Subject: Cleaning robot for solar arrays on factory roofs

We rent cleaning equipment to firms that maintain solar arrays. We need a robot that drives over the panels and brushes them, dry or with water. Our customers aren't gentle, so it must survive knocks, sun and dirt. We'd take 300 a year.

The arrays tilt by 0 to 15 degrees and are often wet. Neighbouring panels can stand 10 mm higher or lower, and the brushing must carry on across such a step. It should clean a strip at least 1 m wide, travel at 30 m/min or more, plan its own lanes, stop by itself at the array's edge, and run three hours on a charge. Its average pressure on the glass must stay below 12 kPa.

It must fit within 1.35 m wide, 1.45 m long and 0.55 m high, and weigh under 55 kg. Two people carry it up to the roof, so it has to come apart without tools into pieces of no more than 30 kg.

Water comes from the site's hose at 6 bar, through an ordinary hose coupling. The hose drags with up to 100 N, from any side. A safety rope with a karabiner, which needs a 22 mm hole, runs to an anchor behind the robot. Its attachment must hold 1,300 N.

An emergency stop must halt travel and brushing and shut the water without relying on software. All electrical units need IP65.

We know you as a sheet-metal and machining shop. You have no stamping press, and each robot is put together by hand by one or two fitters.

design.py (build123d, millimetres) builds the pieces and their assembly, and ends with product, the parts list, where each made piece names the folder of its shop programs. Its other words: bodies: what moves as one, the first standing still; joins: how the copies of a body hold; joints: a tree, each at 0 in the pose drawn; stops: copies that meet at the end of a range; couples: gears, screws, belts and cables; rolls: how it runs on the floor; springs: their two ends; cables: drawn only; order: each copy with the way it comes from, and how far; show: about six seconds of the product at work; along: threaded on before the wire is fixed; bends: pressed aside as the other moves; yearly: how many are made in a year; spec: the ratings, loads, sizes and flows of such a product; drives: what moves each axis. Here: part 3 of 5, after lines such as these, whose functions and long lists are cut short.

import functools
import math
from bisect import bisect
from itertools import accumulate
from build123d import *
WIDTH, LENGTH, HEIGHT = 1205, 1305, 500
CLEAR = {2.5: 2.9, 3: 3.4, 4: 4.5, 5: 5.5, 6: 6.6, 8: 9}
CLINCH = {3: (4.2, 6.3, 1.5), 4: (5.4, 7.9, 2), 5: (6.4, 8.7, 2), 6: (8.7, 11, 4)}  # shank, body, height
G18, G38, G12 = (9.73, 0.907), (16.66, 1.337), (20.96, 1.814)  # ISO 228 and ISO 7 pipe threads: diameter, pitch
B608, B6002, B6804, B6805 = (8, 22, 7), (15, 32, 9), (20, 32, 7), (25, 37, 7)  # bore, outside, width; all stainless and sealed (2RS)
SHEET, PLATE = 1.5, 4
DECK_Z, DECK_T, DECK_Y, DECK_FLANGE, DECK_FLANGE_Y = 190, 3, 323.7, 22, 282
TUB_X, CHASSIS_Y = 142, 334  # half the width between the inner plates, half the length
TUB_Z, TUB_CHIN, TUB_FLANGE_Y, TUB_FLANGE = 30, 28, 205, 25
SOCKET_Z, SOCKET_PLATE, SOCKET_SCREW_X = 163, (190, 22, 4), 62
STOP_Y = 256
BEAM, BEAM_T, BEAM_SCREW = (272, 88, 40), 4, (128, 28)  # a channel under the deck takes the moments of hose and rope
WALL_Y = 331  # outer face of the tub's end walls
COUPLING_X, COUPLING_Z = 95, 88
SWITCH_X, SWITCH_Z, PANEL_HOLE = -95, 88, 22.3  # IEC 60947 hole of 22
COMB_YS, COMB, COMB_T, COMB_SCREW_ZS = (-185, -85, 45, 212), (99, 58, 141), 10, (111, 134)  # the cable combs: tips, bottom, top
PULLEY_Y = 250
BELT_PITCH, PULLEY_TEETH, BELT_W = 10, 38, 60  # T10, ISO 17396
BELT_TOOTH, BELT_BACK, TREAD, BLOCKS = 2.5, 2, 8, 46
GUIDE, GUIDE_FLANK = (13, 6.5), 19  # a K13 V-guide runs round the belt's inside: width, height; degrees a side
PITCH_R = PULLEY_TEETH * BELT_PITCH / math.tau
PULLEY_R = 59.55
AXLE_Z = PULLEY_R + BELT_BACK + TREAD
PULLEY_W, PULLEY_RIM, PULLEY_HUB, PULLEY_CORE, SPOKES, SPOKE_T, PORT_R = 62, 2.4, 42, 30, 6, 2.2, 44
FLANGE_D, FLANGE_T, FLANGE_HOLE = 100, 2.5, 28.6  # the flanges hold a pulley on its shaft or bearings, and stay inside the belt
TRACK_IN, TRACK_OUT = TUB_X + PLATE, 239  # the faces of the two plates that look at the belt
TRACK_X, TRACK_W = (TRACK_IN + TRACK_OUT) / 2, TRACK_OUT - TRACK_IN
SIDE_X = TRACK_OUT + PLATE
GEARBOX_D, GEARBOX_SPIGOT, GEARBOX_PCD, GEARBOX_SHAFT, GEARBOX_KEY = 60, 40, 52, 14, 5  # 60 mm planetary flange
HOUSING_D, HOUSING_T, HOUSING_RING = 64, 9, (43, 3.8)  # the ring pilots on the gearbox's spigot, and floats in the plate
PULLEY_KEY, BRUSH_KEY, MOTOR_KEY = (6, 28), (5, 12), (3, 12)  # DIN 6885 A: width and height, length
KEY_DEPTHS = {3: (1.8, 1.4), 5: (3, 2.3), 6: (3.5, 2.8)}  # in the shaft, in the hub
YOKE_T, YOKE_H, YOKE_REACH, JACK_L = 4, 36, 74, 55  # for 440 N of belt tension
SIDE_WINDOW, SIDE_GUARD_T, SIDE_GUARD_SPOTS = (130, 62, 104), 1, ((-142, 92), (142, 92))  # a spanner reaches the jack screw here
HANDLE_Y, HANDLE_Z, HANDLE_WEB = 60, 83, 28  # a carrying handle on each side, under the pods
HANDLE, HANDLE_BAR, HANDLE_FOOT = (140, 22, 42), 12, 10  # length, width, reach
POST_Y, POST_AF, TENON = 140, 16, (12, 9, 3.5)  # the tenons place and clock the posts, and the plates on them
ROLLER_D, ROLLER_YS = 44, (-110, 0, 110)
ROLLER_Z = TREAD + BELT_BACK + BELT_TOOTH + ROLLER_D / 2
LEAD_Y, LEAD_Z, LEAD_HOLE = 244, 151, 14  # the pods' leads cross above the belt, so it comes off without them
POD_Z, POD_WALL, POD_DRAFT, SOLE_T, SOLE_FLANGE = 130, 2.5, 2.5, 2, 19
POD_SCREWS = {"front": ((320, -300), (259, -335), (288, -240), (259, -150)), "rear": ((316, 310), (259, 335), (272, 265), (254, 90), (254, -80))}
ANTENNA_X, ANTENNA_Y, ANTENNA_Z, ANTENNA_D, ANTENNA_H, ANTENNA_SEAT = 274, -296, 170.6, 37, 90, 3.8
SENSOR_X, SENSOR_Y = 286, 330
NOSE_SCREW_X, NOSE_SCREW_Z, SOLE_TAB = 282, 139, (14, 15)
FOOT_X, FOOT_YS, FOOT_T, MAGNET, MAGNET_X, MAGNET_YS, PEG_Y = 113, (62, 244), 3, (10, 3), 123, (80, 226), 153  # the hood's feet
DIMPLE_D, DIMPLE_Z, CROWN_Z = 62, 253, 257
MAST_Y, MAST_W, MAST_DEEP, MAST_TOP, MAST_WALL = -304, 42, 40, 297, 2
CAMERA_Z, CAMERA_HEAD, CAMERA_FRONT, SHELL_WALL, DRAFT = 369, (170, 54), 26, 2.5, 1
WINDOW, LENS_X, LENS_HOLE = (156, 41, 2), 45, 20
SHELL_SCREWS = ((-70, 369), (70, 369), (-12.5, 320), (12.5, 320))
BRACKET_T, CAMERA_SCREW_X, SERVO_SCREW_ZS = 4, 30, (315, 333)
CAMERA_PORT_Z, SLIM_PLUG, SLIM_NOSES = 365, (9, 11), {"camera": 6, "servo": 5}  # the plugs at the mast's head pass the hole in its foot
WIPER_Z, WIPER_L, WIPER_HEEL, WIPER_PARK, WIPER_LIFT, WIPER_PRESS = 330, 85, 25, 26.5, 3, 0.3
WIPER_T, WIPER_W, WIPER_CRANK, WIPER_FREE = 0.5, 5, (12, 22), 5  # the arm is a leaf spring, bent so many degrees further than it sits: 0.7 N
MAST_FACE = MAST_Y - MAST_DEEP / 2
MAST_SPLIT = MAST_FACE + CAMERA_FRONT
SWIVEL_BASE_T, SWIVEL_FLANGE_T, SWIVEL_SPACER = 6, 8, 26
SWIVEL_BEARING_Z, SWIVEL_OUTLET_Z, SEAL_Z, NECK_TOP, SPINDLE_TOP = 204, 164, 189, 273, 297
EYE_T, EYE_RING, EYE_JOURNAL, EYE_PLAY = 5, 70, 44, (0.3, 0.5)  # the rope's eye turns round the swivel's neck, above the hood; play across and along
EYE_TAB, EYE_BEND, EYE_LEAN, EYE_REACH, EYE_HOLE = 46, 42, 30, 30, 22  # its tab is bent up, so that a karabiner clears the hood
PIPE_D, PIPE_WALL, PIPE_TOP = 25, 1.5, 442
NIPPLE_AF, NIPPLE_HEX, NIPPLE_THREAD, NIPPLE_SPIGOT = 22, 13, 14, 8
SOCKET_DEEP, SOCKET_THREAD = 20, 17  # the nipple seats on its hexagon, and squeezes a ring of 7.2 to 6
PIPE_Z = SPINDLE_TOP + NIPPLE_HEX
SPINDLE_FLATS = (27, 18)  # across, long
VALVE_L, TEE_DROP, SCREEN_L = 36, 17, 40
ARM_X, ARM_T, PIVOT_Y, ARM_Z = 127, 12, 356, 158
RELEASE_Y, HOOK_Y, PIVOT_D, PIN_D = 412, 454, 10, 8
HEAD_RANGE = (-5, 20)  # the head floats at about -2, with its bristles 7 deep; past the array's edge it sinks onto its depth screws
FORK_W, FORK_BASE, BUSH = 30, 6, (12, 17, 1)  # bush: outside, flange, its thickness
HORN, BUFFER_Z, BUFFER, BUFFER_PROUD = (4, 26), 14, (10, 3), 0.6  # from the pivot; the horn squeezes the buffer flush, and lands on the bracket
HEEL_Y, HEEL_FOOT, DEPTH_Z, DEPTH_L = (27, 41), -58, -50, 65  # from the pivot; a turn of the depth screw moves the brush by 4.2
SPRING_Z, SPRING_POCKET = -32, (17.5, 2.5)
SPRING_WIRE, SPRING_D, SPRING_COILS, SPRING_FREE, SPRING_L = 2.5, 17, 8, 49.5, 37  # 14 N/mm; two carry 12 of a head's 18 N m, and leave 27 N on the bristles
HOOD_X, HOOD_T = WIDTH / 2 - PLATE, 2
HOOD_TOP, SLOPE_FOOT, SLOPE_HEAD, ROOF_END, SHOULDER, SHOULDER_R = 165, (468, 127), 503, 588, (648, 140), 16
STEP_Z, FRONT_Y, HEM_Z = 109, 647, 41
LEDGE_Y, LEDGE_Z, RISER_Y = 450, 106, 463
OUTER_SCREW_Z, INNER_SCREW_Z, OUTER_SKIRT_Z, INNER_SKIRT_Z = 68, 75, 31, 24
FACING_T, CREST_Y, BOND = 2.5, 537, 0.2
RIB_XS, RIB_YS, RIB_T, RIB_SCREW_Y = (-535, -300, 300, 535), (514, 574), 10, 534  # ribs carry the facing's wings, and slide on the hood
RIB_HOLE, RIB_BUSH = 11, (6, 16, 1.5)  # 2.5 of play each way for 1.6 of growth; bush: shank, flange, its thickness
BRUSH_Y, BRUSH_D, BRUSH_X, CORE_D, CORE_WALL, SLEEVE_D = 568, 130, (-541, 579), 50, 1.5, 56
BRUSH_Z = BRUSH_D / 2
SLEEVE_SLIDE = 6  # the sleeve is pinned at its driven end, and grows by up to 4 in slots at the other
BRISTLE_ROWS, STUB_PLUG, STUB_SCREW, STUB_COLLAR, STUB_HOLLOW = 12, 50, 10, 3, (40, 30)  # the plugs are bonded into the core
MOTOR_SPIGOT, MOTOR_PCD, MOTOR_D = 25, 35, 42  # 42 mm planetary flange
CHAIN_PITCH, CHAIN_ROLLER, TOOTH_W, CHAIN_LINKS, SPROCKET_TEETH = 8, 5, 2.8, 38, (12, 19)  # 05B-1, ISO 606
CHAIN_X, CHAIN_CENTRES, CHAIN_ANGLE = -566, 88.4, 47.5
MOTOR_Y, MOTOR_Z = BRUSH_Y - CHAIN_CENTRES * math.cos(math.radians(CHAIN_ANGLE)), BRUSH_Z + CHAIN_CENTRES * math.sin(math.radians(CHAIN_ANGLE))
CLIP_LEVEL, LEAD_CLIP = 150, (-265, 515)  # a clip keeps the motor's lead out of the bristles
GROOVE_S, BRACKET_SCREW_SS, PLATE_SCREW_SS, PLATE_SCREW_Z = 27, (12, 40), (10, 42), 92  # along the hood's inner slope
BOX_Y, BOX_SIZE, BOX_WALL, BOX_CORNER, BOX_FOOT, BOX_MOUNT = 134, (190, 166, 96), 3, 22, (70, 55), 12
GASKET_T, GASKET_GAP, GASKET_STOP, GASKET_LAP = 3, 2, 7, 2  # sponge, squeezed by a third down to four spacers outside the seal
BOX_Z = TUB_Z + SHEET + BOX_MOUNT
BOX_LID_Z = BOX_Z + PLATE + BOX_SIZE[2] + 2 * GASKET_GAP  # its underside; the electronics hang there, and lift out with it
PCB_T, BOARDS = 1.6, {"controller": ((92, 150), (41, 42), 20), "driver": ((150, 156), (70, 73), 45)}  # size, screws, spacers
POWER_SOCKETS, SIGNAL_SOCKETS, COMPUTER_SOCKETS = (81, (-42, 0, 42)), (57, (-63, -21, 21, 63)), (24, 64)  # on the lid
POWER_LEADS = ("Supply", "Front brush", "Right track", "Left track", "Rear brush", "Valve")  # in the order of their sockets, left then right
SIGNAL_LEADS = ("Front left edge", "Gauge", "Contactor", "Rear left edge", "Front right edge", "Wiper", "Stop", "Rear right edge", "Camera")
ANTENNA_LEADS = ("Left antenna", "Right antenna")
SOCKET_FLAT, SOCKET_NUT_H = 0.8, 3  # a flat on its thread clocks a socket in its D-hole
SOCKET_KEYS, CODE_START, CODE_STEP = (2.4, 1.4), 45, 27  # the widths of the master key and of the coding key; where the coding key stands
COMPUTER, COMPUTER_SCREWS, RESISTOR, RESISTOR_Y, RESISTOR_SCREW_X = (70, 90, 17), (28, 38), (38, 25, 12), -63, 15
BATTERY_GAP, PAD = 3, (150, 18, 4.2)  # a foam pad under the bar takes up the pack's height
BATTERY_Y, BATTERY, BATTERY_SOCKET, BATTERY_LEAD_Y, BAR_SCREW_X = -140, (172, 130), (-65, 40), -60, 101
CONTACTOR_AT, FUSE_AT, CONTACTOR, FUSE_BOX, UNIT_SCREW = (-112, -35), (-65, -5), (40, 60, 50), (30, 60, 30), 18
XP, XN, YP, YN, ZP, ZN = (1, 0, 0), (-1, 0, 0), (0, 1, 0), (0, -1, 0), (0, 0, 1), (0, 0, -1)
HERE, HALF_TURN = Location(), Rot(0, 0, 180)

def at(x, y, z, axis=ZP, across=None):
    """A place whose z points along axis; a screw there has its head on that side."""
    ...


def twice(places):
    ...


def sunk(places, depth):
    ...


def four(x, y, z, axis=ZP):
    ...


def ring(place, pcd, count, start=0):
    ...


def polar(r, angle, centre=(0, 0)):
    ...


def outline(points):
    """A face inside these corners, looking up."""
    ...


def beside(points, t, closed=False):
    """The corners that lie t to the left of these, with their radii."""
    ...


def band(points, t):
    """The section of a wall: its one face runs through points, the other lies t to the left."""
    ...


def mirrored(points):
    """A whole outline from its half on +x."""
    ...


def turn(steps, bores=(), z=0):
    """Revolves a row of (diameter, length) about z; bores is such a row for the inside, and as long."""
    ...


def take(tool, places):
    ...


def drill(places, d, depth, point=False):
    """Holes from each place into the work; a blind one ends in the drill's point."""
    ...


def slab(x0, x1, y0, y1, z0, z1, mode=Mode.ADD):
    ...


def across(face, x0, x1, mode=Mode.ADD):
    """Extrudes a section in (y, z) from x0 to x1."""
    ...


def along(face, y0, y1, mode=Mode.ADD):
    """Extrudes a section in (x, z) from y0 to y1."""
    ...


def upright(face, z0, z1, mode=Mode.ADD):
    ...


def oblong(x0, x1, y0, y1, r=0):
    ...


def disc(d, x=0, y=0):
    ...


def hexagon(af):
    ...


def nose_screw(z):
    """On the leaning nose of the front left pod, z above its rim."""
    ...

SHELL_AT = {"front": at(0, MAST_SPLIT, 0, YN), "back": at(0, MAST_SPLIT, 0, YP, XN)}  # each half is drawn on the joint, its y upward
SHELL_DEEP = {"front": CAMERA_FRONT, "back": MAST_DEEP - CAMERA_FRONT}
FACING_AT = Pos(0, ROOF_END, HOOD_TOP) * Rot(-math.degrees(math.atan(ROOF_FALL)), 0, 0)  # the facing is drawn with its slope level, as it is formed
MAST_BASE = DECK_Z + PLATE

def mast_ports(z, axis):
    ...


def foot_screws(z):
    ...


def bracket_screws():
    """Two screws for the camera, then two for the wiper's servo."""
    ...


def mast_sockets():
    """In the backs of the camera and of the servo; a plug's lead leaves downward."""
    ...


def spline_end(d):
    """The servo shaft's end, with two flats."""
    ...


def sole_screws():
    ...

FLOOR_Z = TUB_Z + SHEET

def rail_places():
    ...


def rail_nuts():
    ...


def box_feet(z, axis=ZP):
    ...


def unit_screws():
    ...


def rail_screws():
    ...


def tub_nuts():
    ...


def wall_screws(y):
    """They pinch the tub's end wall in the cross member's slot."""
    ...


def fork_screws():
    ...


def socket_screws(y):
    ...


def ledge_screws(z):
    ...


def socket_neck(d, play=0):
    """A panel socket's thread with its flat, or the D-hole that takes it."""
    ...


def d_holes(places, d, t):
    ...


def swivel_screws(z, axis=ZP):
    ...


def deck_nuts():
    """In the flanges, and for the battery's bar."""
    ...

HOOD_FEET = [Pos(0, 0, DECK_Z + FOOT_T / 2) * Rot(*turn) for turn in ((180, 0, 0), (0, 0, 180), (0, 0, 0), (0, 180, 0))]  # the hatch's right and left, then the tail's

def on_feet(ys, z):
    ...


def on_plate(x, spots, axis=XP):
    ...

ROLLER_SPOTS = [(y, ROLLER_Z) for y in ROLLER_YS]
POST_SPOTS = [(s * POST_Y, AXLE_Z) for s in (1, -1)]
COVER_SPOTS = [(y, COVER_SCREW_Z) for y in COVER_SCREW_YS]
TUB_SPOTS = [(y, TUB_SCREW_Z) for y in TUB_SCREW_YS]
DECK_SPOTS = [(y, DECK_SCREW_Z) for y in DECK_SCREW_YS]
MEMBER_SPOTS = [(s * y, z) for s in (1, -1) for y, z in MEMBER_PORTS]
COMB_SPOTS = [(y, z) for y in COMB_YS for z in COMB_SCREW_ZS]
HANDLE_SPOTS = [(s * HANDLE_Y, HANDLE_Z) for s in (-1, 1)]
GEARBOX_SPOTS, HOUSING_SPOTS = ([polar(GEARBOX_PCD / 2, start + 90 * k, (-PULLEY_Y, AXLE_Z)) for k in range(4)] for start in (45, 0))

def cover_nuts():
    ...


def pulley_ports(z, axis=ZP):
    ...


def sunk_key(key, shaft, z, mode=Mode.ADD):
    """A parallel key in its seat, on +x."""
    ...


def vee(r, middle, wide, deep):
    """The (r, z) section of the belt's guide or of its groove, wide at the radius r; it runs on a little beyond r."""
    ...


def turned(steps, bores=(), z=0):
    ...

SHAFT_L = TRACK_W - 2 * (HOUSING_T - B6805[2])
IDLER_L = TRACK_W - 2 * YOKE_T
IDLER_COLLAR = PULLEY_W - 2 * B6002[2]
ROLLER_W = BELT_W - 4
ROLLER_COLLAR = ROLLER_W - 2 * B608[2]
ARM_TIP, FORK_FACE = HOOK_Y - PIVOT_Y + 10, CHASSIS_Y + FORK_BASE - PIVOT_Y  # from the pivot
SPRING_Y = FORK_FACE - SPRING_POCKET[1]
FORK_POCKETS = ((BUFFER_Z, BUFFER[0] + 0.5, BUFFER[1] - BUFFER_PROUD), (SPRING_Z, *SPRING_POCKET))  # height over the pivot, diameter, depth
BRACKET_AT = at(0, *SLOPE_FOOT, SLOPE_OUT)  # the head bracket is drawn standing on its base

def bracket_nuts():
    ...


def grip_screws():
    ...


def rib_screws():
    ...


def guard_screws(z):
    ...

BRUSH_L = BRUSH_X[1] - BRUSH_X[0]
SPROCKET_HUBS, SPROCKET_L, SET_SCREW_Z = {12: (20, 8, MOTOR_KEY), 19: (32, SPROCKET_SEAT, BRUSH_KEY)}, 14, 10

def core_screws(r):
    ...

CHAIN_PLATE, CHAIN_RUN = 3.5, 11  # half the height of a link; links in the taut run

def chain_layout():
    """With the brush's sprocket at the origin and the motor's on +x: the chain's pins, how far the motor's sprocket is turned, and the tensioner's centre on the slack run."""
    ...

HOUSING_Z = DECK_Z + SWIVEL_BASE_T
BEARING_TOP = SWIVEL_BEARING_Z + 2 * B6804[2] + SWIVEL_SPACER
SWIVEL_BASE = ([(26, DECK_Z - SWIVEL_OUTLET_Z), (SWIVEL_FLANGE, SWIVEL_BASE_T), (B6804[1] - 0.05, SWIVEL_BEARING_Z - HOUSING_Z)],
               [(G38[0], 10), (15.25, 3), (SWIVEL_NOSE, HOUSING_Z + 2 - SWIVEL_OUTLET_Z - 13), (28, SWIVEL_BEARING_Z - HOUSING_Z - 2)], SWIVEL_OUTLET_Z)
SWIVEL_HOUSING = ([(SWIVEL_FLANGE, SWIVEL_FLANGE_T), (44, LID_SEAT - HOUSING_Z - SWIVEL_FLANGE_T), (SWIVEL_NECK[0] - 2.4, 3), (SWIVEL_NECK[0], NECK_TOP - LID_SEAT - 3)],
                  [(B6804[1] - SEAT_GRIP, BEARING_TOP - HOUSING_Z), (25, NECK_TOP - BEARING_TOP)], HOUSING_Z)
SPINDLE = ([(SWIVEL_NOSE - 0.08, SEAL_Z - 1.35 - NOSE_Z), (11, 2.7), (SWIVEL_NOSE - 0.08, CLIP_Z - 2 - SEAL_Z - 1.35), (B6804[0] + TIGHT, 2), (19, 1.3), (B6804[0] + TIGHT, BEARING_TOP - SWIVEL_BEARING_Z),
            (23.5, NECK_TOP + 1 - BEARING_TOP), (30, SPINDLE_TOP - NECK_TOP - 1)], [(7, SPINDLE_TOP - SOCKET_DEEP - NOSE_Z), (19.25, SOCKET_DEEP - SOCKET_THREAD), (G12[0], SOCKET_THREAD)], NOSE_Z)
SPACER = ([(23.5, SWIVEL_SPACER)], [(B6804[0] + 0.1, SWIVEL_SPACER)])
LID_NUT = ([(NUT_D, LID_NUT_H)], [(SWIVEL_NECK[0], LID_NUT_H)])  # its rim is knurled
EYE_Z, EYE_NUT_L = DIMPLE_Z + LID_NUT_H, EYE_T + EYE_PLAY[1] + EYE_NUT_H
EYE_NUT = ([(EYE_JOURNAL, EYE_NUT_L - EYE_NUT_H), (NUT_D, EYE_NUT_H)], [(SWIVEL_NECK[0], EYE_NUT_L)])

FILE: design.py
NIPPLE = ([(PIPE_D - 2 * PIPE_WALL - 0.2, NIPPLE_SPIGOT), (25.5, NIPPLE_HEX), (18, 3), (G12[0], NIPPLE_THREAD - 3)], [(12, NIPPLE_SPIGOT + NIPPLE_HEX + NIPPLE_THREAD)], -NIPPLE_SPIGOT)


def flanged(sizes, top, t):
    with BuildPart() as piece:
        turn(*sizes)
        drill(swivel_screws(top), CLEAR[5], t)
    return piece.part


def make_swivel_base():
    return flanged(SWIVEL_BASE, HOUSING_Z, SWIVEL_BASE_T)


def make_swivel_housing():
    return flanged(SWIVEL_HOUSING, HOUSING_Z + SWIVEL_FLANGE_T, SWIVEL_FLANGE_T)


def make_spindle():
    af, long = SPINDLE_FLATS
    with BuildPart() as spindle:
        turn(*SPINDLE)
        for s in (-1, 1):
            upright(oblong(s * af / 2, s * af, -af, af), SPINDLE_TOP - long, SPINDLE_TOP, Mode.SUBTRACT)
    return spindle.part


def make_swivel_spacer():
    return turned(*SPACER)


def make_lid_nut():
    return turned(*LID_NUT)


def make_eye_nut():
    """Locked down on the lid nut; the rope eye turns on its journal, under its knurled rim. Both nuts are hard anodised."""
    return turned(*EYE_NUT)


def make_rope_eye():
    tab = Pos(0, EYE_BEND, 0) * Rot(EYE_LEAN, 0, 0)
    with BuildPart() as eye:
        upright(disc(EYE_RING), 0, EYE_T)
        across(band([(0, 0), (EYE_BEND, 0, 2.5 * EYE_T), polar(EYE_REACH, EYE_LEAN, (EYE_BEND, 0))], EYE_T), -EYE_TAB / 2, EYE_TAB / 2)
        extrude(tab * disc(EYE_TAB, 0, EYE_REACH), EYE_T)
        drill([tab * Pos(0, EYE_REACH, EYE_T)], EYE_HOLE, EYE_T)
        drill([at(0, 0, EYE_T)], EYE_JOURNAL + EYE_PLAY[0], EYE_T)
    return eye.part


def make_pipe_nipple():
    with BuildPart() as nipple:
        turn(*NIPPLE)
        upright(hexagon(NIPPLE_AF), -NIPPLE_SPIGOT, 40, Mode.INTERSECT)
    return nipple.part


def make_water_pipe():
    with BuildPart() as pipe:
        with BuildSketch():
            Circle(PIPE_D / 2)
            Circle(PIPE_D / 2 - PIPE_WALL, mode=Mode.SUBTRACT)
        extrude(amount=PIPE_TOP - PIPE_Z)
    return pipe.part


# ---------------------------------------------------------------- control box

BOX_FLOOR_AT, BOX_AT, BOX_LID_AT = (Pos(0, BOX_Y, z) for z in (BOX_Z, BOX_Z + PLATE + GASKET_GAP, BOX_LID_Z))
BOX_PORT = (BOX_SIZE[0] / 2 - 6, BOX_SIZE[1] / 2 - 6)


def box_outline(lap=0):
    w, d = BOX_SIZE[0] / 2 + lap, BOX_SIZE[1] / 2 + lap
    return oblong(-w, w, -d, d, 5 + lap)


def box_room():
    """Its corners are cut off, so the screws stand outside the seal."""
    w, d, cut = BOX_SIZE[0] / 2 - BOX_WALL, BOX_SIZE[1] / 2 - BOX_WALL, BOX_CORNER - 2 * BOX_WALL
    return outline(mirrored([(w - cut, -d, 3), (w, cut - d, 3), (w, d - cut, 3), (w - cut, d, 3)]))


def box_section():
    with BuildSketch() as sketch:
        add(box_outline())
        add(box_room(), mode=Mode.SUBTRACT)
        with GridLocations(2 * BOX_PORT[0], 2 * BOX_PORT[1], 2, 2):
            Circle(3.3 / 2, mode=Mode.SUBTRACT)
    return sketch.face()


def make_control_box():
    with BuildPart() as box:
        upright(box_section(), 0, BOX_SIZE[2])
        drill(four(*BOX_PORT, BOX_SIZE[2]) + four(*BOX_PORT, 0, ZN), 4, 13)
    return box.part


def make_box_end():
    """The box's floor, with its vent."""
    with BuildPart() as end:
        upright(box_outline(GASKET_LAP), 0, PLATE)
        drill(four(*BOX_PORT, PLATE) + four(*BOX_FOOT, PLATE), CLEAR[4], PLATE)
        drill([at(0, 0, PLATE)], 12, PLATE)
    return end.part


def socket_rows(rows):
    """On the lid, left then right; a plug's lead leaves along its y."""
    return [at(s * rows[0], y, PLATE, ZP, (0, -s, 0)) for s in (-1, 1) for y in rows[1]]


def signal_sockets():
    """The last is the camera's."""
    return [*socket_rows(SIGNAL_SOCKETS), at(0, COMPUTER_SOCKETS[1], PLATE)]


def antenna_sockets():
    return [at(s * COMPUTER_SOCKETS[0], COMPUTER_SOCKETS[1], PLATE) for s in (-1, 1)]


# Each lead's thread, coding and place; no two of one thread have the same coding
LID_LEADS = {lead: (d, code, place) for d, leads, places in ((16, POWER_LEADS, socket_rows(POWER_SOCKETS)), (12, SIGNAL_LEADS + ANTENNA_LEADS, signal_sockets() + antenna_sockets()))
             for code, (lead, place) in enumerate(zip(leads, places))}


def resistor_screws(y, z):
    return [at(s * RESISTOR_SCREW_X, y, z) for s in (-1, 1)]


def lid_screws():
    """For the computer, the spacers of both boards, and the brake resistor."""
    return [*four(*COMPUTER_SCREWS, PLATE), *(p for _, screws, _ in BOARDS.values() for p in four(*screws, PLATE)), *resistor_screws(RESISTOR_Y, PLATE)]


def make_box_lid():
    with BuildPart() as lid:
        upright(box_outline(GASKET_LAP), 0, PLATE)
        drill(four(*BOX_PORT, PLATE), CLEAR[4], PLATE)
        drill(lid_screws(), CLEAR[3], PLATE)
        d_holes(socket_rows(POWER_SOCKETS), 16, PLATE)
        d_holes(signal_sockets() + antenna_sockets(), 12, PLATE)
    return lid.part


def make_box_gasket():
    with BuildPart() as gasket:
        upright(box_outline(GASKET_LAP), 0, GASKET_T)
        upright(box_room(), 0, GASKET_T, Mode.SUBTRACT)
        drill(four(*BOX_PORT, GASKET_T), GASKET_STOP - 0.2, GASKET_T)
    return gasket.part


def bare_board(name):
    size, screws, _ = BOARDS[name]
    with BuildPart() as board:
        with BuildSketch():
            RectangleRounded(*size, 2)
        extrude(amount=PCB_T)
        drill(four(*screws, PCB_T), 3.2, PCB_T)
    return board.part


def board_place(name):
    """The boards' parts look down, away from the lid."""
    return BOX_LID_AT * at(0, 0, -BOARDS[name][2], ZN)


def make_driver_board():
    return bare_board("driver")


def make_controller_board():
    return bare_board("controller")


# ---------------------------------------------------------------- bought parts

BUTTON = {3: (5.7, 1.65, 2), 4: (7.6, 2.2, 2.5), 5: (9.5, 2.75, 3), 6: (10.5, 3.3, 4)}  # ISO 7380: head, height, key
SOCKET_TAILS = {12: 10, 16: 16}  # behind the panel's face
NUTS = {6: (10, 5.2), 12: (18, 6), 16: (22, 5), 18: (24, 4)}  # across flats, height


def spun(points, key=None):
    """A part revolved from (r, z) corners; key: the size and depth of a hexagon socket in its top."""
    with BuildPart() as part:
        revolve(Plane.XZ * outline(points), Axis.Z)
        if key:
            top = max(p[1] for p in points)
            upright(hexagon(key[0]), top - key[1], top, Mode.SUBTRACT)
    return part.part


def shank(d, length):
    return [(0, -length), (0.38 * d, -length), (d / 2, 0.12 * d - length)]


@functools.cache
def button_screw(d, length):
    head, high, key = BUTTON[d]
    return spun([*shank(d, length), (d / 2, 0), (head / 2, 0), (head / 2, 0.15 * high), (0.36 * head, high, 0.3 * head), (0, high)], (key, 0.6 * high))


def cap_screw(d, length):
    return spun([*shank(d, length), (d / 2, 0), (0.83 * d, 0), (0.83 * d, d, 0.5), (0, d)], (d - 1, 0.55 * d))


@functools.cache
def sunk_screw(d, length):
    return spun([*shank(d, length), (d / 2, -0.62 * d), (1.12 * d, 0), (0, 0)], (BUTTON[d][2], 0.4 * d))


def hex_screw(d, length):
    af, high = {4: (7, 2.8), 6: (10, 4)}[d]
    return rings((d, 0, -length, 0), (hexagon(af), 0, 0, high))


def flanged_screw(d, length):
    head, high, key = BUTTON[d]
    return spun([*shank(d, length), (d / 2, 0), (0.65 * head, 0), (0.65 * head, 0.35 * high), (0.48 * head, 0.35 * high), (0.34 * head, high, 0.2 * head), (0, high)], (key, 0.6 * high))


def carriage_bolt(length):
    """M6; its square neck slides in a slot."""
    with BuildPart() as bolt:
        add(spun([*shank(6, length), (3, 0), (8, 0), (8, 0.6), (4.5, 3.3, 6), (0, 3.3)]))
        upright(oblong(-3.2, 3.2, -3.2, 3.2, 0.5), 0.2 - PLATE, 0)
    return bolt.part

def set_screw(d, length):
    return spun([*shank(d, length), (d / 2, 0), (0, 0)], (d / 2, 1.5))


@functools.cache
def tapping_screw(d, length):
    return spun([(0, -length), (0.1 * d, -length), (d / 2, 0.8 * d - length), (d / 2, 0), (0.95 * d, 0), (0.95 * d, 0.83 * d, 0.4 * d), (0, 0.83 * d)])


def rings(*rows):
    """A stack of (outside, bore, z0, z1); an outside given as a face is extruded."""
    with BuildPart() as part:
        for outside, _, z0, z1 in rows:
            upright(outside if isinstance(outside, Face) else disc(outside), z0, z1)
        for _, bore, z0, z1 in rows:
            if bore:
                upright(disc(bore), z0, z1, Mode.SUBTRACT)
    return part.part


def nut(d):
    return rings((hexagon(NUTS[d][0]), d, 0, NUTS[d][1]))


@functools.cache
def clinch_nut(d):
    return rings((CLINCH[d][0], d, -0.9, 0), (CLINCH[d][1], d, 0, CLINCH[d][2]))


@functools.cache
def inner_ring(size):
    return rings((size[0] + 0.32 * (size[1] - size[0]), size[0], 0, size[2]))


@functools.cache
def outer_ring(size):
    r0, r1, w = (size[0] + 0.32 * (size[1] - size[0])) / 2 + 0.2, size[1] / 2, size[2]
    return spun([(r0, 0), (r1 - 0.3, 0), (r1, 0.3), (r1, w - 0.3), (r1 - 0.3, w), (r0, w)])


def clip(groove, outside, t, mouth):
    with BuildPart() as part:
        add(rings((outside, groove, 0, t)))
        slab(0, outside, -mouth / 2, mouth / 2, 0, t, Mode.SUBTRACT)
    return part.part


def o_ring(bore, cord):
    with BuildPart() as part:
        Torus((bore + cord) / 2, cord / 2)
    return part.part


def spacer(length):
    return rings((hexagon(5.5), 3, -7, 0), (hexagon(5.5), 0, 7 - length, -7), (hexagon(5.5), 3, -length, 7 - length))


def grommet(t):
    """Split, so that it goes round a finished lead."""
    with BuildPart() as part:
        add(rings((LEAD_HOLE + 4, 10, 0, 1.5), (LEAD_HOLE, 10, -t, 0), (LEAD_HOLE + 1.2, 10, -t - 1.2, -t)))
        slab(0, LEAD_HOLE, -0.2, 0.2, -t - 1.2, 1.5, Mode.SUBTRACT)
    return part.part


def track_motor():
    """Gearbox, motor, brake and encoder, from the flange backward."""
    with BuildPart() as case:
        add(rings((GEARBOX_SPIGOT, GEARBOX_SHAFT + 0.1, 0, 3), (GEARBOX_D, GEARBOX_SHAFT + 0.1, -10, 0), (GEARBOX_D, 0, -68, -10), (oblong(-28.5, 28.5, -28.5, 28.5, 9), 0, -150, -68), (56, 0, -182, -150), (48, 0, -202, -182)))
        drill(ring(HERE, GEARBOX_PCD, 4, 45), 5, 10)
    return case.part


def track_output():
    with BuildPart() as shaft:
        upright(disc(GEARBOX_SHAFT), -10, 35)
        upright(disc(GEARBOX_SHAFT + 4), 3.3, TRACK_X - SHAFT_L / 2 - TUB_X)
        across(oblong(-GEARBOX_KEY / 2, GEARBOX_KEY / 2, 10, 33, GEARBOX_KEY / 2), 4, GEARBOX_SHAFT / 2 + 2)
    return shaft.part


def brush_motor():
    with BuildPart() as case:
        add(rings((MOTOR_SPIGOT, 8.1, 0, 2), (MOTOR_D, 8.1, -8, 0), (MOTOR_D, 0, -46, -8), (MOTOR_D - 2, 0, -50, -46), (MOTOR_D, 0, -142, -50), (12, 0, -150, -142)))
        drill(ring(HERE, MOTOR_PCD, 4), 4, 10)
    return case.part


def brush_output():
    with BuildPart() as shaft:
        upright(disc(7.98), -8, 29)
        sunk_key(MOTOR_KEY, 8, 22)
    return shaft.part


def belt_place(s):
    """The place at s along the belt's pitch line; its y points outward, at the pulleys' rim."""
    run, wrap = 2 * PULLEY_Y, math.pi * PITCH_R
    side, s = divmod(s, run + wrap)
    return Rot(0, 0, 180 * side) * Pos(min(s, run) - PULLEY_Y, 0) * Rot(0, 0, -math.degrees(max(s - run, 0) / PITCH_R)) * Pos(0, PULLEY_R)


def track_belt():
    teeth = 4 * PULLEY_Y // BELT_PITCH + PULLEY_TEETH
    tooth, groove = outline(mirrored([(1.75, -BELT_TOOTH), (2.85, 0.5)])), outline(mirrored([(1.5, BELT_BACK + 2), (2.5, BELT_BACK + TREAD + 1)]))
    room = SlotCenterToCenter(2 * PULLEY_Y, 2 * PULLEY_R) - [belt_place(k * BELT_PITCH) * tooth for k in range(teeth)]
    tread = SlotCenterToCenter(2 * PULLEY_Y, 2 * AXLE_Z) - [belt_place((k + 0.5) * teeth * BELT_PITCH / BLOCKS) * groove for k in range(BLOCKS)]
    with BuildPart() as belt:
        upright(Face(tread.face().outer_wire(), [room.face().outer_wire()]), 0, BELT_W)
        for side in (HERE, HALF_TURN):
            guide = side * (Plane.YZ.offset(-PULLEY_Y) * vee(PULLEY_R, BELT_W / 2, *GUIDE))
            extrude(guide, 2 * PULLEY_Y, dir=Plane(side).x_dir)
            revolve(guide, Axis((side * Pos(-PULLEY_Y, 0)).position, ZP), 180)
    return belt.part


def chain():
    pins = chain_layout()[0]
    with BuildPart() as links:
        with BuildSketch() as plates:
            add(outline(beside(pins, 2.6, closed=True)))
            add(outline(beside(pins, -2.6, closed=True)), mode=Mode.SUBTRACT)
            with Locations(*pins):
                Circle(CHAIN_PLATE)
        extrude(amount=3.6, both=True)
        extrude(plates.sketch, 1.55, both=True, mode=Mode.SUBTRACT)
        with Locations(*pins):
            Cylinder(CHAIN_ROLLER / 2, 4)
    return links.part


def bristle_sleeve():
    tip, root = BRUSH_D / 2, SLEEVE_D / 2
    row = [(root, -1.4), (math.sqrt(tip ** 2 - 16), -4), (math.sqrt(tip ** 2 - 16), 4), (root, 1.4)]
    star = outline([tuple(Vector(*p).rotate(Axis.Z, (k + 0.5) * 360 / BRISTLE_ROWS))[:2] for k in range(BRISTLE_ROWS) for p in row])
    with BuildPart() as sleeve:
        add(Solid.extrude_linear_with_rotation(star, (0, 0, 0), (0, 0, BRUSH_L), 2 * 360 / BRISTLE_ROWS))
        drill([at(0, 0, BRUSH_L)], CORE_D + 0.2, BRUSH_L)
        drill(core_screws(root + 8), 10, 8.4)
        drill(core_screws(root), 8.8, 5)  # the screws' heads sit on the core, and drive the sleeve here
        for s in (-1, 1):
            for r, x0, x1 in ((5, root - 0.4, root + 8), (4.4, root - 5, root)):
                across(oblong(-r, r, BRUSH_L - STUB_SCREW - SLEEVE_SLIDE - r, BRUSH_L + 2 * r, r), *sorted((s * x0, s * x1)), Mode.SUBTRACT)
    return sleeve.part


def fitting(*legs):
    """A pipe fitting: each leg is a place and a stack of (outside, bore, z0, z1) along it."""
    with BuildPart() as part:
        for place, rows in legs:
            add(place * rings(*((outside, 0, z0, z1) for outside, _, z0, z1 in rows)))
        for place, rows in legs:
            for _, bore, z0, z1 in rows:
                if bore:
                    take(Solid.make_cylinder(bore / 2, z1 - z0, Plane((0, 0, z0))), [place])
    return part.part


def inlet_elbow():
    return fitting((HERE, [*((24 - 1.2 * (k % 2), G12[0], 2.2 * k, 2.2 * k + 2.2) for k in range(5)), (22, 12, 11, 28), (22, 0, 28, 31)]), (at(0, 0, 22, YP), [(21, 0, -12, -5), (21, 10, -5, 18), (hexagon(24), 10, 18, 30), (16, 10, 30, 44), (18, 10, 44, 48), (15.8, 10, 48, 56)]))


def strainer():
    """Pushed into the hose plug, ahead of the swivel, and pulled out there to be rinsed."""
    return rings((8, 7, -SCREEN_L, -4), (10.04, 7, -4, 0), (13, 7, 0, 1))


def valve():
    """Hangs from the swivel's base, with a G3/8 spigot at each end."""
    return fitting((HERE, [(G38[0], 9, -VALVE_L - 9, -VALVE_L), (22, 9, -VALVE_L, -8), (hexagon(23), 9, -8, 0), (G38[0], 9, 0, 9)]), (at(0, 0, -22, XP), [(14, 0, 0, 13), (oblong(-13, 13, -11, 11, 4), 0, 13, 35)]))


def tee_fitting():
    return fitting((HERE, [(hexagon(21), G38[0], 0, 10), (18, 8, 10, 20), (18, 0, 20, 25)]), (at(0, 0, TEE_DROP, XP), [(14, 8.1, -22, -8), (14, 6, -8, 8), (14, 8.1, 8, 22)]))


def bar_elbow():
    return fitting((HERE, [(G18[0], 5, -5.5, 0), (hexagon(11), 5, 0, 4), (10.5, 5, 4, 12), (10.5, 0, 12, 16)]), (at(0, 0, 10, XP), [(11.5, 4.5, 0, 8), (11.5, 8.1, 8, 20)]))


def nozzle():
    """Its fan lies along two flats of the hexagon."""
    with BuildPart() as part:
        add(rings((G18[0], 5, -6.5, 0), (hexagon(11), 5, 0, 4), (9, 1.1, 4, 9)))
        slab(-5, 5, -0.5, 0.5, 7.5, 9, Mode.SUBTRACT)
    return part.part


def head_plug():
    return fitting((HERE, [(12, 0, -8, 0), (20, 0, 0, 8), (oblong(-11, 11, -10, 10, 3), 0, 8, 22)]), (at(0, 0, 15, YP), [(12, 0, 0, 24)]))


def signal_plug():
    return fitting((HERE, [(8, 0, -8, 0), (15, 0, 0, 6), (oblong(-7, 7, -7, 7, 3), 0, 6, 18)]), (at(0, 0, 12, YP), [(9, 0, 0, 20)]))


def coding_keys(d, code, play, z0, z1, mode=Mode.ADD):
    for wide, angle in zip(SOCKET_KEYS, (0, CODE_START + CODE_STEP * code)):
        upright(Rot(0, 0, angle) * oblong(-wide / 2 - play, wide / 2 + play, 0, d / 2 - 1.2 + play), z0, z1, mode)


def lid_socket(lead):
    d, code, _ = LID_LEADS[lead]
    neck = PLATE + SOCKET_NUT_H + 1
    with BuildPart() as socket:
        add(rings((d - 3, 0, -SOCKET_TAILS[d], -neck), (socket_neck(d), 0, -neck, 0), (hexagon(d + 5), d - 4, 0, 3), (d, d - 4, 3, 8)))
        coding_keys(d, code, 0.1, 0, 8, Mode.SUBTRACT)
    return socket.part


def lid_plug(lead):
    d, code, _ = LID_LEADS[lead]
    with BuildPart() as plug:
        add(head_plug() if d == 16 else signal_plug())
        coding_keys(d, code, 0, -8, 0)
    return plug.part


def socket_nut(d):
    return rings((hexagon(d + 3), d, 0, SOCKET_NUT_H))


def slim_plug(unit):
    return rings((SLIM_NOSES[unit], 0, -6, 0), (SLIM_PLUG[0], 0, 0, SLIM_PLUG[1]))


def stop_button():
    return rings((20, 0, -36, -16), (22, 0, -16, 0), (28, 0, 0, 10), (18, 0, 10, 26), (40, 0, 26, 38))


def main_switch():
    return rings((20, 0, -38, -14), (22, 0, -14, 0), (34, 0, 0, 6), (oblong(-4, 4, -16, 16, 3), 0, 6, 22))


def floor_unit(wide, long, high):
    """A sealed unit with two screws in its base, and a terminal at each end of its top."""
    with BuildPart() as unit:
        upright(oblong(-wide / 2, wide / 2, -long / 2, long / 2, 5), 0, high)
        for s in (-1, 1):
            upright(disc(11, 0, s * (long / 2 - 9)), high, high + 8)
        drill([at(0, s * UNIT_SCREW, 0, ZN) for s in (-1, 1)], 4, 8)
    return unit.part


def battery():
    (wide, long), high = BATTERY, DECK_Z - BATTERY_GAP - FLOOR_Z
    with BuildPart() as pack:
        upright(oblong(-wide / 2, wide / 2, -long / 2, long / 2, 8), 0, high)
        chamfer(pack.faces().sort_by(Axis.Z)[0].edges(), 2)
        upright(oblong(-45, 45, -38, 38, 10), high - 32, high, Mode.SUBTRACT)
        slab(-46, 46, -7, 7, high - 8, high)  # handle, over the middle
        upright(Pos(*BATTERY_SOCKET) * oblong(-12, 12, -6, 6, 3), high - 10, high, Mode.SUBTRACT)
    return pack.part


def computer():
    with BuildPart() as module:
        upright(oblong(-COMPUTER[0] / 2, COMPUTER[0] / 2, -COMPUTER[1] / 2, COMPUTER[1] / 2, 3), -COMPUTER[2], 0)
        drill(four(*COMPUTER_SCREWS, 0), 3, 8)
    return module.part


def brake_resistor():
    long, wide, high = RESISTOR
    with BuildPart() as resistor:
        upright(oblong(-long / 2, long / 2, -wide / 2, wide / 2, 3), -high, 0)
        drill(resistor_screws(0, 0), 3, 8)
    return resistor.part


def camera():
    with BuildPart() as module:
        upright(oblong(-60, 60, -12, 12, 6), 0, 17)
        for s in (-1, 1):
            upright(disc(16, s * LENS_X), 17, 22)
        drill([at(s * CAMERA_SCREW_X, 0, 0, ZN) for s in (-1, 1)], 3, 8)
        drill([at(0, CAMERA_PORT_Z - CAMERA_Z, 0, ZN)], SLIM_NOSES["camera"], 6)
    return module.part


def servo():
    with BuildPart() as case:
        upright(oblong(-6.5, 6.5, -19, 7.5, 2), 0, 21)
        drill([at(0, 0, 21)], 6.1, 5)
        drill([at(0, z - WIPER_Z, 0, ZN) for z in SERVO_SCREW_ZS], 3, 8)
        drill([at(0, sum(SERVO_SCREW_ZS) / 2 - WIPER_Z, 0, ZN)], SLIM_NOSES["servo"], 6)
    return case.part


def servo_output():
    return rings((6, 0, 16 - CAMERA_FRONT - WIPER_LIFT, -7), (6, 3, -7, 0), (spline_end(5), 3, 0, WIPER_T - 0.1))


def antenna():
    d, high = ANTENNA_D / 2, ANTENNA_H
    return spun([(0, -13), (6, -13), (6, 0), (d, 0), (d, high - 30), (d - 0.8, high - 29), (d, high - 28), (d, high, 1.5), (0, high)])


def edge_sensor():
    return fitting((HERE, [(18, 0, -8, 16), (17, 0, 16, 28)]), (at(0, 0, 22, YN), [(7, 0, 0, 14)]))


def prism(face, z0, z1):
    with BuildPart() as part:
        upright(face, z0, z1)
    return part.part


def parallel_key(*where):
    with BuildPart() as key:
        sunk_key(*where)
    return key.part


def lead_clip():
    """Hangs from its base; its eye looks along y, and a lead snaps into it from below."""
    drop = HOOD_TOP - HOOD_T - CLIP_LEVEL
    with BuildPart() as holder:
        upright(oblong(-7, 7, -7, 7, 2), -2, 0)
        slab(-2, 2, -4, 4, 4 - drop, -2)
        add(at(0, 0, -drop, YP) * rings((9.4, 6.4, -4, 4)))
        slab(-2.4, 2.4, -4, 4, -drop - 5, -drop, Mode.SUBTRACT)
    return holder.part


def v_ring():
    """V-20A; it is stretched onto the stub, and its lip runs on the motor plate, at z = 6."""
    return spun([(9.6, 0), (14, 0), (14, 2.5), (11.2, 3.2), (14, 5.3), (13.6, 6), (9.6, 3.6)])


def rib_bush():
    """Its shank is longer than the hood is thick, so the screw doesn't clamp the hood."""
    shank, flange, t = RIB_BUSH
    return rings((shank, 4.3, -HOOD_T, BOND), (flange, 4.3, BOND, BOND + t))


def carrying_handle():
    (long, wide, high), gap = HANDLE, 2 * HANDLE_Y - HANDLE[0] / 2
    with BuildPart() as handle:
        along(outline(mirrored([(gap, 0), (long / 2, 0), (long / 2, high, 20)])), -wide / 2, wide / 2)
        along(outline(mirrored([(gap, 0), (gap, high - HANDLE_BAR, 10)])), -wide / 2, wide / 2, Mode.SUBTRACT)
        fillet([edge for edge in handle.edges() if abs(edge.center().Y) > wide / 2 - 0.01 and edge.center().Z > 0], 3)
        drill([at(s * HANDLE_Y, 0, high) for s in (-1, 1)], 11, high - HANDLE_FOOT)
        drill([at(s * HANDLE_Y, 0, high) for s in (-1, 1)], CLEAR[6], high)
    return handle.part


def dowel(d, length):
    return spun([(0, 0), (0.4 * d, 0), (d / 2, 0.1 * d), (d / 2, length - 0.1 * d), (0.4 * d, length), (0, length)])


def buffer():
    return spun([(0, 0), (BUFFER[0] / 2, 0), (0.42 * BUFFER[0], -BUFFER[1]), (0, -BUFFER[1])])


def thumb_screw():
    return spun([*shank(4, 8), (2, 0), (4, 0), (4, 5), (8, 6), (8, 9.5, 0.5), (0, 9.5)])


def pivot_bush():
    return rings((BUSH[0], PIVOT_D + 0.04, 0.5 - ARM_T / 2, 0), (BUSH[1], PIVOT_D + 0.04, 0, BUSH[2]))


def hub_cap():
    return rings((GEARBOX_SPIGOT + 0.6, GEARBOX_SPIGOT - 5, -3, 0), (GEARBOX_SPIGOT + 2.4, 0, 0, 1.2))


def rubber_mount():
    return rings((12, 4, 0, 5.5), (12, 0, 5.5, BOX_MOUNT - 5.5), (12, 4, BOX_MOUNT - 5.5, BOX_MOUNT))


def head_socket():
    return rings((14, 0, -20, -10), (socket_neck(16), 0, -10, 0), (hexagon(19), 12, 0, 3), (16, 12, 3, 8))


def water_coupling():
    return rings((16, 8.1, -20, -6), (16, 6, -6, 0), (hexagon(19), 6, 0, 6), (14, 8.1, 6, 20))


# ---------------------------------------------------------------- where the copies stand

def on_axle(x, y, axis=XP, z=AXLE_Z):
    return at(x, y, z, axis)


def either_end(y, span, z=AXLE_Z):
    """Two places that look outward, span apart across the track: the inner one first."""
    return [on_axle(TRACK_X + s * span / 2, y, (s, 0, 0), z) for s in (-1, 1)]


def both_plates(spots):
    return on_plate(TUB_X, spots, XN) + on_plate(SIDE_X, spots)


def left_right(spots, z, axis=ZP):
    return [at(s * x, y, z, axis) for s in (-1, 1) for x, y in spots]


def box_corners(z, axis=ZP):
    return [Pos(0, BOX_Y) * p for p in four(*BOX_PORT, z, axis)]


def on_lid(places, rise=0):
    return [BOX_LID_AT * p * Pos(0, 0, rise) for p in places]


def on_cheek(y, cheek, way):
    """On a cheek of each arm's fork, looking one way: -1 is toward the middle, 1 outward."""
    return [at(s * (ARM_X + cheek * FORK_W / 2), y, ARM_Z, (s * way, 0, 0)) for s in (1, -1)]


def both_ends(spots):
    return on_plate(WIDTH / 2, spots) + on_plate(-WIDTH / 2, spots, XN)


def on_brush(x, axis=XP):
    return at(x, BRUSH_Y, BRUSH_Z, axis, (0, *polar(1, -CHAIN_ANGLE)))


def on_motor(x):
    return at(x, MOTOR_Y, MOTOR_Z, XN, (0, *polar(-1, -CHAIN_ANGLE))) * Rot(0, 0, chain_layout()[1])


def over_key(key, shaft):
    """A sprocket's set screw, 5 long, bears on the key's back."""
    return at(shaft / 2 - KEY_DEPTHS[key[0]][0] + key[0] + 5, 0, SET_SCREW_Z, XP)


BOTH = twice([HERE])
ARMS = [Pos(s * ARM_X, 0, 0) for s in (1, -1)]
PIVOTS = [arm * Pos(0, PIVOT_Y, ARM_Z) for arm in ARMS]
HOUSINGS = [on_axle(TRACK_IN, -PULLEY_Y), on_axle(TRACK_OUT, -PULLEY_Y, XN)]
FLANGES = either_end(-PULLEY_Y, PULLEY_W) + either_end(PULLEY_Y, PULLEY_W)
BRUSH_HOUSINGS = [at(s * HOOD_X, BRUSH_Y, BRUSH_Z, (-s, 0, 0), ZP) for s in (1, -1)]
SENSORS = [(SENSOR_X, s * SENSOR_Y) for s in (-1, 1)]
SOCKET_FACE = CHASSIS_Y + SOCKET_PLATE[2]
WIPER_AT = at(0, MAST_FACE - WIPER_LIFT, WIPER_Z, YN) * Rot(0, 0, WIPER_PARK)
NOSES = [(f"{side} nose strip", f"{side} nose flank") for side in ("Right", "Left")]
HATCH, TAIL = ("Hatch lid", "Right hatch flank", "Left hatch flank"), ("Hood lid", "Hood flank", "Left hood flank")
GASKET_ZS = (BOX_Z + PLATE, BOX_LID_Z - GASKET_GAP)
INLET_AT = Pos(0, 0, PIPE_TOP + NIPPLE_HEX + NIPPLE_THREAD - 11)
NOSE_AT = Pos(0, 0, POD_Z) * nose_screw(NOSE_SCREW_Z - POD_Z)
DROP = math.radians(-HEAD_RANGE[0])
DEPTH_TIP = (FORK_FACE - (DEPTH_Z - 2.3) * math.sin(DROP)) / math.cos(DROP)  # it meets the bracket at the foot of the swing
BEAM_UNDER, HANDLE_X = DECK_Z - DECK_T - BEAM_T, SIDE_X + SIDE_GUARD_T

PLACES = {
    # Chassis
    "Tub": [HERE],
    "Tub nut": tub_nuts(),
    "Battery rail": rail_places(),
    "Rail nut": [rail * nut for rail in rail_places() for nut in rail_nuts()],
    "Floor screw": rail_screws() + unit_screws() + box_feet(TUB_Z, ZN),
    "Contactor": [Pos(*CONTACTOR_AT, FLOOR_Z)],
    "Fuse box": [Pos(*FUSE_AT, FLOOR_Z)],
    "Rubber mount": box_feet(FLOOR_Z),
    "Main switch": [at(SWITCH_X, WALL_Y, SWITCH_Z, YP)],
    "Panel nut": [at(SWITCH_X, WALL_Y - SHEET, SWITCH_Z, YN), at(0, STOP_Y, DECK_Z - DECK_T, ZN)],
    "Water coupling": twice([at(COUPLING_X, WALL_Y, COUPLING_Z, YP)]),
    "Coupling nut": twice([at(COUPLING_X, WALL_Y - SHEET, COUPLING_Z, YN)]),
    "Rear cross member": [HERE],
    "Front cross member": [HALF_TURN],
    "Pivot bracket": twice(ARMS),
    "Fork screw": twice(fork_screws()),
    "Buffer": twice([pivot * at(0, FORK_FACE - FORK_POCKETS[0][2], BUFFER_Z, YN) for pivot in PIVOTS]),
    "Socket plate": BOTH,
    "Thumb screw": twice(socket_screws(SOCKET_FACE)) + [Pos(s * BAR_SCREW_X, BATTERY_Y, DECK_Z + DECK_T) for s in (-1, 1)],
    "Head socket": twice([at(0, SOCKET_FACE, SOCKET_Z, YP)]),
    "Head socket nut": twice([at(0, CHASSIS_Y, SOCKET_Z, YN)]),
    "Head plug": twice([at(0, SOCKET_FACE + 8, SOCKET_Z, YP)]),
    "Wall screw": twice(wall_screws(CHASSIS_Y)),
    "Member screw": twice(on_plate(TRACK_IN, MEMBER_SPOTS)),
    "Side screw": twice(on_plate(TRACK_IN, TUB_SPOTS)),
    "Deck side screw": twice(on_plate(TRACK_IN, DECK_SPOTS)),
    "Deck nut": deck_nuts(),
    "Deck": [HERE],
    "Deck screw": [HALF_TURN * p for p in foot_screws(DECK_Z)],
    "Ledge screw": twice(ledge_screws(DECK_Z)),
    "Deck beam": [HERE],
    "Beam nut": four(*BEAM_SCREW, BEAM_UNDER, ZN),
    "Beam screw": four(*BEAM_SCREW, DECK_Z),
    "Deck magnet": on_feet(MAGNET_YS, DECK_Z - MAGNET[1]),
    "Hood peg": on_feet([PEG_Y], DECK_Z),
    "Stop button": [Pos(0, STOP_Y, DECK_Z)],
    "Battery": [Pos(0, BATTERY_Y, FLOOR_Z)],
    "Battery plug": [Pos(0, BATTERY_Y, DECK_Z - BATTERY_GAP) * Pos(*BATTERY_SOCKET)],
    "Battery bar": [Pos(0, BATTERY_Y, DECK_Z)],
    "Battery pad": [Pos(0, BATTERY_Y, DECK_Z)],
    "Cable comb": [side * Pos(0, s * y) for s, side in zip((1, -1), BOTH) for y in COMB_YS],
    "Comb screw": [p for s in (1, -1) for p in on_plate(s * TRACK_IN, COMB_SPOTS, (s, 0, 0))],
    # Control box
    "Control box": [BOX_AT],
    "Box gasket": [Pos(0, BOX_Y, z) for z in GASKET_ZS],
    "Gasket stop": [p for z in GASKET_ZS for p in box_corners(z)],
    "Box end": [BOX_FLOOR_AT],
    "Box vent": [at(0, BOX_Y, BOX_Z, ZN)],
    "Box lid": [BOX_LID_AT],
    "Box screw": box_corners(BOX_Z, ZN) + box_corners(BOX_LID_Z + PLATE),
    **{f"{lead} {part}": on_lid([place], rise) for lead, (_, _, place) in LID_LEADS.items() for part, rise in (("socket", 0), ("plug", 8))},
    "Power socket nut": on_lid(socket_rows(POWER_SOCKETS), -PLATE - SOCKET_NUT_H),
    "Signal socket nut": on_lid(signal_sockets() + antenna_sockets(), -PLATE - SOCKET_NUT_H),
    "Driver board": [board_place("driver")],
    "Controller board": [board_place("controller")],
    "Controller spacer": on_lid(four(*BOARDS["controller"][1], 0)),
    "Driver spacer": on_lid(four(*BOARDS["driver"][1], 0)),
    "Board screw": [board_place(name) * p for name, (_, screws, _) in BOARDS.items() for p in four(*screws, PCB_T)],
    "Computer": [BOX_LID_AT],
    "Brake resistor": on_lid([Pos(0, RESISTOR_Y)]),
    "Computer screw": on_lid(lid_screws()[:4]),
    "Lid screw": on_lid(lid_screws()[4:]),
    "Mount screw": box_feet(BOX_Z + PLATE),
    # Track units
    "Inner plate": BOTH,
    "Outer plate": BOTH,
    "Side guard": BOTH,
    "Side guard screw": twice(on_plate(SIDE_X + SIDE_GUARD_T, SIDE_GUARD_SPOTS)),
    "Carrying handle": twice([at(HANDLE_X, 0, HANDLE_Z, XP)]),
    "Handle nut": twice(on_plate(TRACK_OUT, HANDLE_SPOTS, XN)),
    "Handle screw": twice(on_plate(HANDLE_X + HANDLE_FOOT, HANDLE_SPOTS)),
    "Track motor": twice([on_axle(TUB_X, -PULLEY_Y)]),
    "Track output": twice([on_axle(TUB_X, -PULLEY_Y)]),
    "Drive housing": twice(HOUSINGS),
    "Gearbox screw": twice(on_plate(TRACK_IN + HOUSING_T, GEARBOX_SPOTS)),
    "Housing screw": twice(on_plate(SIDE_X, HOUSING_SPOTS)),
    "Drive outer ring": twice(sunk(HOUSINGS, B6805[2] - HOUSING_T)),
    "Drive inner ring": twice(sunk(HOUSINGS, B6805[2] - HOUSING_T)),
    "Drive shaft": twice([on_axle(TRACK_X - SHAFT_L / 2, -PULLEY_Y)]),
    "Pulley key": twice([on_axle(TRACK_X - SHAFT_L / 2, -PULLEY_Y)]),
    "Drive pulley": twice([on_axle(TRACK_X - PULLEY_W / 2, -PULLEY_Y)]),
    "Idler pulley": twice([on_axle(TRACK_X - PULLEY_W / 2, PULLEY_Y)]),
    "Pulley flange": twice(FLANGES),
    "Flange screw": twice([flange * p for flange in FLANGES for p in pulley_ports(FLANGE_T)]),
    "Idler axle": twice([on_axle(TRACK_X - IDLER_L / 2, PULLEY_Y)]),
    "Idler outer ring": twice(either_end(PULLEY_Y, IDLER_COLLAR)),
    "Idler inner ring": twice(either_end(PULLEY_Y, IDLER_COLLAR)),
    "Tension yoke": BOTH,
    "Track post": twice([at(TRACK_IN, y, z, XP, ZP) for y, z in POST_SPOTS]),
    "Jack screw": twice([at(TRACK_X, PULLEY_Y - YOKE_REACH - YOKE_T - JACK_L, AXLE_Z, YN)]),
    "Jack nut": twice([at(TRACK_X, POST_Y - POST_AF / 2, AXLE_Z, YN)]),
    "Axle screw": twice(both_plates(POST_SPOTS)),
    "Idler bolt": twice([on_axle(TUB_X, PULLEY_Y, XN)]),
    "Idler nut": twice([on_axle(SIDE_X, PULLEY_Y)]),
    "Roller axle": twice([on_axle(TRACK_IN, y, z=ROLLER_Z) for y in ROLLER_YS]),
    "Support roller": twice([on_axle(TRACK_X - ROLLER_W / 2, y, z=ROLLER_Z) for y in ROLLER_YS]),
    "Roller outer ring": twice([p for y in ROLLER_YS for p in either_end(y, ROLLER_COLLAR, ROLLER_Z)]),
    "Roller inner ring": twice([p for y in ROLLER_YS for p in either_end(y, ROLLER_COLLAR, ROLLER_Z)]),
    "Roller spacer": twice([p for y in ROLLER_YS for p in either_end(y, ROLLER_W, ROLLER_Z)]),
    "Roller screw": twice(both_plates(ROLLER_SPOTS)),
    "Track belt": twice([on_axle(TRACK_X - BELT_W / 2, 0)]),
    "Track cover": BOTH,
    "Cover nut": twice(cover_nuts()),
    "Cover screw": twice(both_plates(COVER_SPOTS)),
    "Hub cap": twice([on_axle(SIDE_X, -PULLEY_Y)]),
    "Lead tube": twice(on_plate(SIDE_X, [(s * LEAD_Y, LEAD_Z) for s in (-1, 1)])),
    # Pods
    "Left sole": [HERE],
    "Right sole": [HERE],
    "Sole screw": twice(sole_screws()),
    "Edge sensor": [p * Rot(0, 0, 180 * (p.position.Y < 0)) for p in left_right(SENSORS, POD_Z - 4)],
    "Sensor nut": left_right(SENSORS, POD_Z) + left_right(SENSORS, POD_Z - SOLE_T, ZN),
    "Front left pod": [Pos(0, 0, POD_Z)],
    "Rear left pod": [Pos(0, 0, POD_Z)],
    "Front right pod": [Pos(0, 0, POD_Z)],
    "Rear right pod": [Pos(0, 0, POD_Z)],
    "Pod screw": left_right(POD_SCREWS["front"] + POD_SCREWS["rear"], POD_Z - SOLE_T, ZN),
    "Nose screw": [at(s * NOSE_SCREW_X, *tuple(NOSE_AT.position)[1:], tuple(Plane(NOSE_AT).z_dir)) for s in (-1, 1)],
    "Antenna": left_right([(ANTENNA_X, ANTENNA_Y)], ANTENNA_Z),
    "Antenna nut": left_right([(ANTENNA_X, ANTENNA_Y)], ANTENNA_Z - ANTENNA_SEAT, ZN),
    # Mast
    "Mast foot": [HERE],
    "Mast post": [HERE],
    "Post screw": mast_ports(DECK_Z, ZN),
    "Foot screw": foot_screws(MAST_BASE),
    "Mast grommet": [Pos(0, MAST_Y, MAST_BASE)],
    "Camera bracket": [HERE],
    "Bracket screw": mast_ports(MAST_TOP + BRACKET_T, ZP)[:2],
    "Camera": [at(0, MAST_SPLIT, CAMERA_Z, YN)],
    "Wiper servo": [at(0, MAST_SPLIT, WIPER_Z, YN)],
    "Servo output": [WIPER_AT],
    "Camera screw": bracket_screws(),
    "Camera end plug": mast_sockets()[:1],
    "Servo end plug": mast_sockets()[1:],
    "Mast front": [SHELL_AT["front"]],
    "Mast back": [SHELL_AT["back"]],
    "Window tape": [SHELL_AT["front"]],
    "Window": [SHELL_AT["front"]],

    "Shell screw": [at(x, MAST_SPLIT + SHELL_DEEP["back"], z, YP) for x, z in SHELL_SCREWS],
    "Wiper arm": [WIPER_AT],
    "Wiper saddle": [WIPER_AT],
    "Wiper spine": [WIPER_AT],
    "Wiper blade": [WIPER_AT],
    "Wiper screw": [WIPER_AT * Pos(0, 0, WIPER_T)],
    # Central hood, swivel and plumbing
    **{name: [Pos(0, 0, DECK_Z)] for name in (*(flank for _, flank in NOSES), *HATCH, *TAIL)},
    **{strip: [Pos(0, 0, DECK_Z - BOND / 2)] for strip, _ in NOSES},  # the noses are bonded down; hatch and tail stand on their feet
    "Hood foot": HOOD_FEET,
    "Foot magnet": on_feet(MAGNET_YS, DECK_Z),
    "Lid nut": [Pos(0, 0, DIMPLE_Z)],
    "Rope eye": [Pos(0, 0, EYE_Z)],
    "Eye nut": [Pos(0, 0, EYE_Z)],
    "Swivel base": [HERE],
    "Swivel housing": [HERE],
    "Swivel nut": swivel_screws(BEAM_UNDER, ZN),
    "Swivel screw": swivel_screws(HOUSING_Z + SWIVEL_FLANGE_T),
    "Spindle": [HERE],
    "Swivel outer ring": [Pos(0, 0, z) for z in (BEARING_TOP - B6804[2], SWIVEL_BEARING_Z)],
    "Swivel inner ring": [Pos(0, 0, z) for z in (BEARING_TOP - B6804[2], SWIVEL_BEARING_Z)],
    "Swivel spacer": [Pos(0, 0, SWIVEL_BEARING_Z + B6804[2])],
    "Circlip": [Pos(0, 0, SWIVEL_BEARING_Z - 1.2)],
    "Swivel seal": [Pos(0, 0, SEAL_Z)],
    "Pipe seal": [Pos(0, 0, SPINDLE_TOP - SOCKET_DEEP)],
    "Pipe nipple": [at(0, 0, PIPE_Z, ZN), at(0, 0, PIPE_TOP)],
    "Water pipe": [Pos(0, 0, PIPE_Z)],
    "Inlet elbow": [INLET_AT],
    "Strainer": [INLET_AT * at(0, 56, 22, YP)],
    "Water valve": [Pos(0, 0, SWIVEL_OUTLET_Z)],
    "Water tee": [at(0, 0, SWIVEL_OUTLET_Z - VALVE_L, ZN)],
    # Arms
    "Brush arm": twice(PIVOTS),
    "Pivot bush": twice([pivot * at(s * ARM_T / 2, 0, 0, (s, 0, 0)) for pivot in PIVOTS for s in (1, -1)]),
    "Pivot pin": twice(on_cheek(PIVOT_Y, 1, 1)),
    "Pivot clip": twice([p * Pos(0, 0, -FORK_W - 1.25) for p in on_cheek(PIVOT_Y, 1, 1)]),
    "Depth screw": twice([pivot * at(0, DEPTH_TIP + DEPTH_L, DEPTH_Z, YP) for pivot in PIVOTS]),
    "Depth nut": twice([pivot * at(0, HEEL_Y[1], DEPTH_Z, YP) for pivot in PIVOTS]),
    "Balance spring": twice([pivot * at(0, SPRING_Y, SPRING_Z, YP) for pivot in PIVOTS]),
    "Spring seat": twice([pivot * at(0, SPRING_Y + SPRING_L, SPRING_Z, YP) for pivot in PIVOTS]),
    "Seat nut": twice([pivot * at(0, HEEL_Y[1], SPRING_Z, YP) for pivot in PIVOTS]),
    "Release pin": twice(on_cheek(RELEASE_Y, -1, -1)),
    "Release nut": twice(on_cheek(RELEASE_Y, 1, 1)),
    # Brush heads
    "Brush hood": BOTH,
    "Hood nut": twice(bracket_nuts()),
    "Head bracket": twice([arm * BRACKET_AT for arm in ARMS]),
    "Head screw": twice([arm * BRACKET_AT * Pos(0, s, FORK_BASE) for arm in ARMS for s in BRACKET_SCREW_SS]),
    "Hook pin": twice(on_cheek(HOOK_Y, -1, 1)),
    "Facing": twice([FACING_AT]),
    "Facing tape": twice([FACING_AT]),
    "Facing rib": twice([Pos(x, 0, 0) for x in RIB_XS]),
    "Rib bush": twice(rib_screws()),
    "Rib screw": twice(sunk(rib_screws(), -BOND - RIB_BUSH[2])),
    "Grip": twice([Pos(0, 0, HOOD_TOP)]),
    "Grip screw": twice(grip_screws()),
    "Outer skirt": twice([at(0, FRONT_Y - HOOD_T, OUTER_SCREW_Z, YN)]),
    "Inner guard": BOTH,
    "Guard screw": twice(guard_screws(LEDGE_Z + SHEET)),
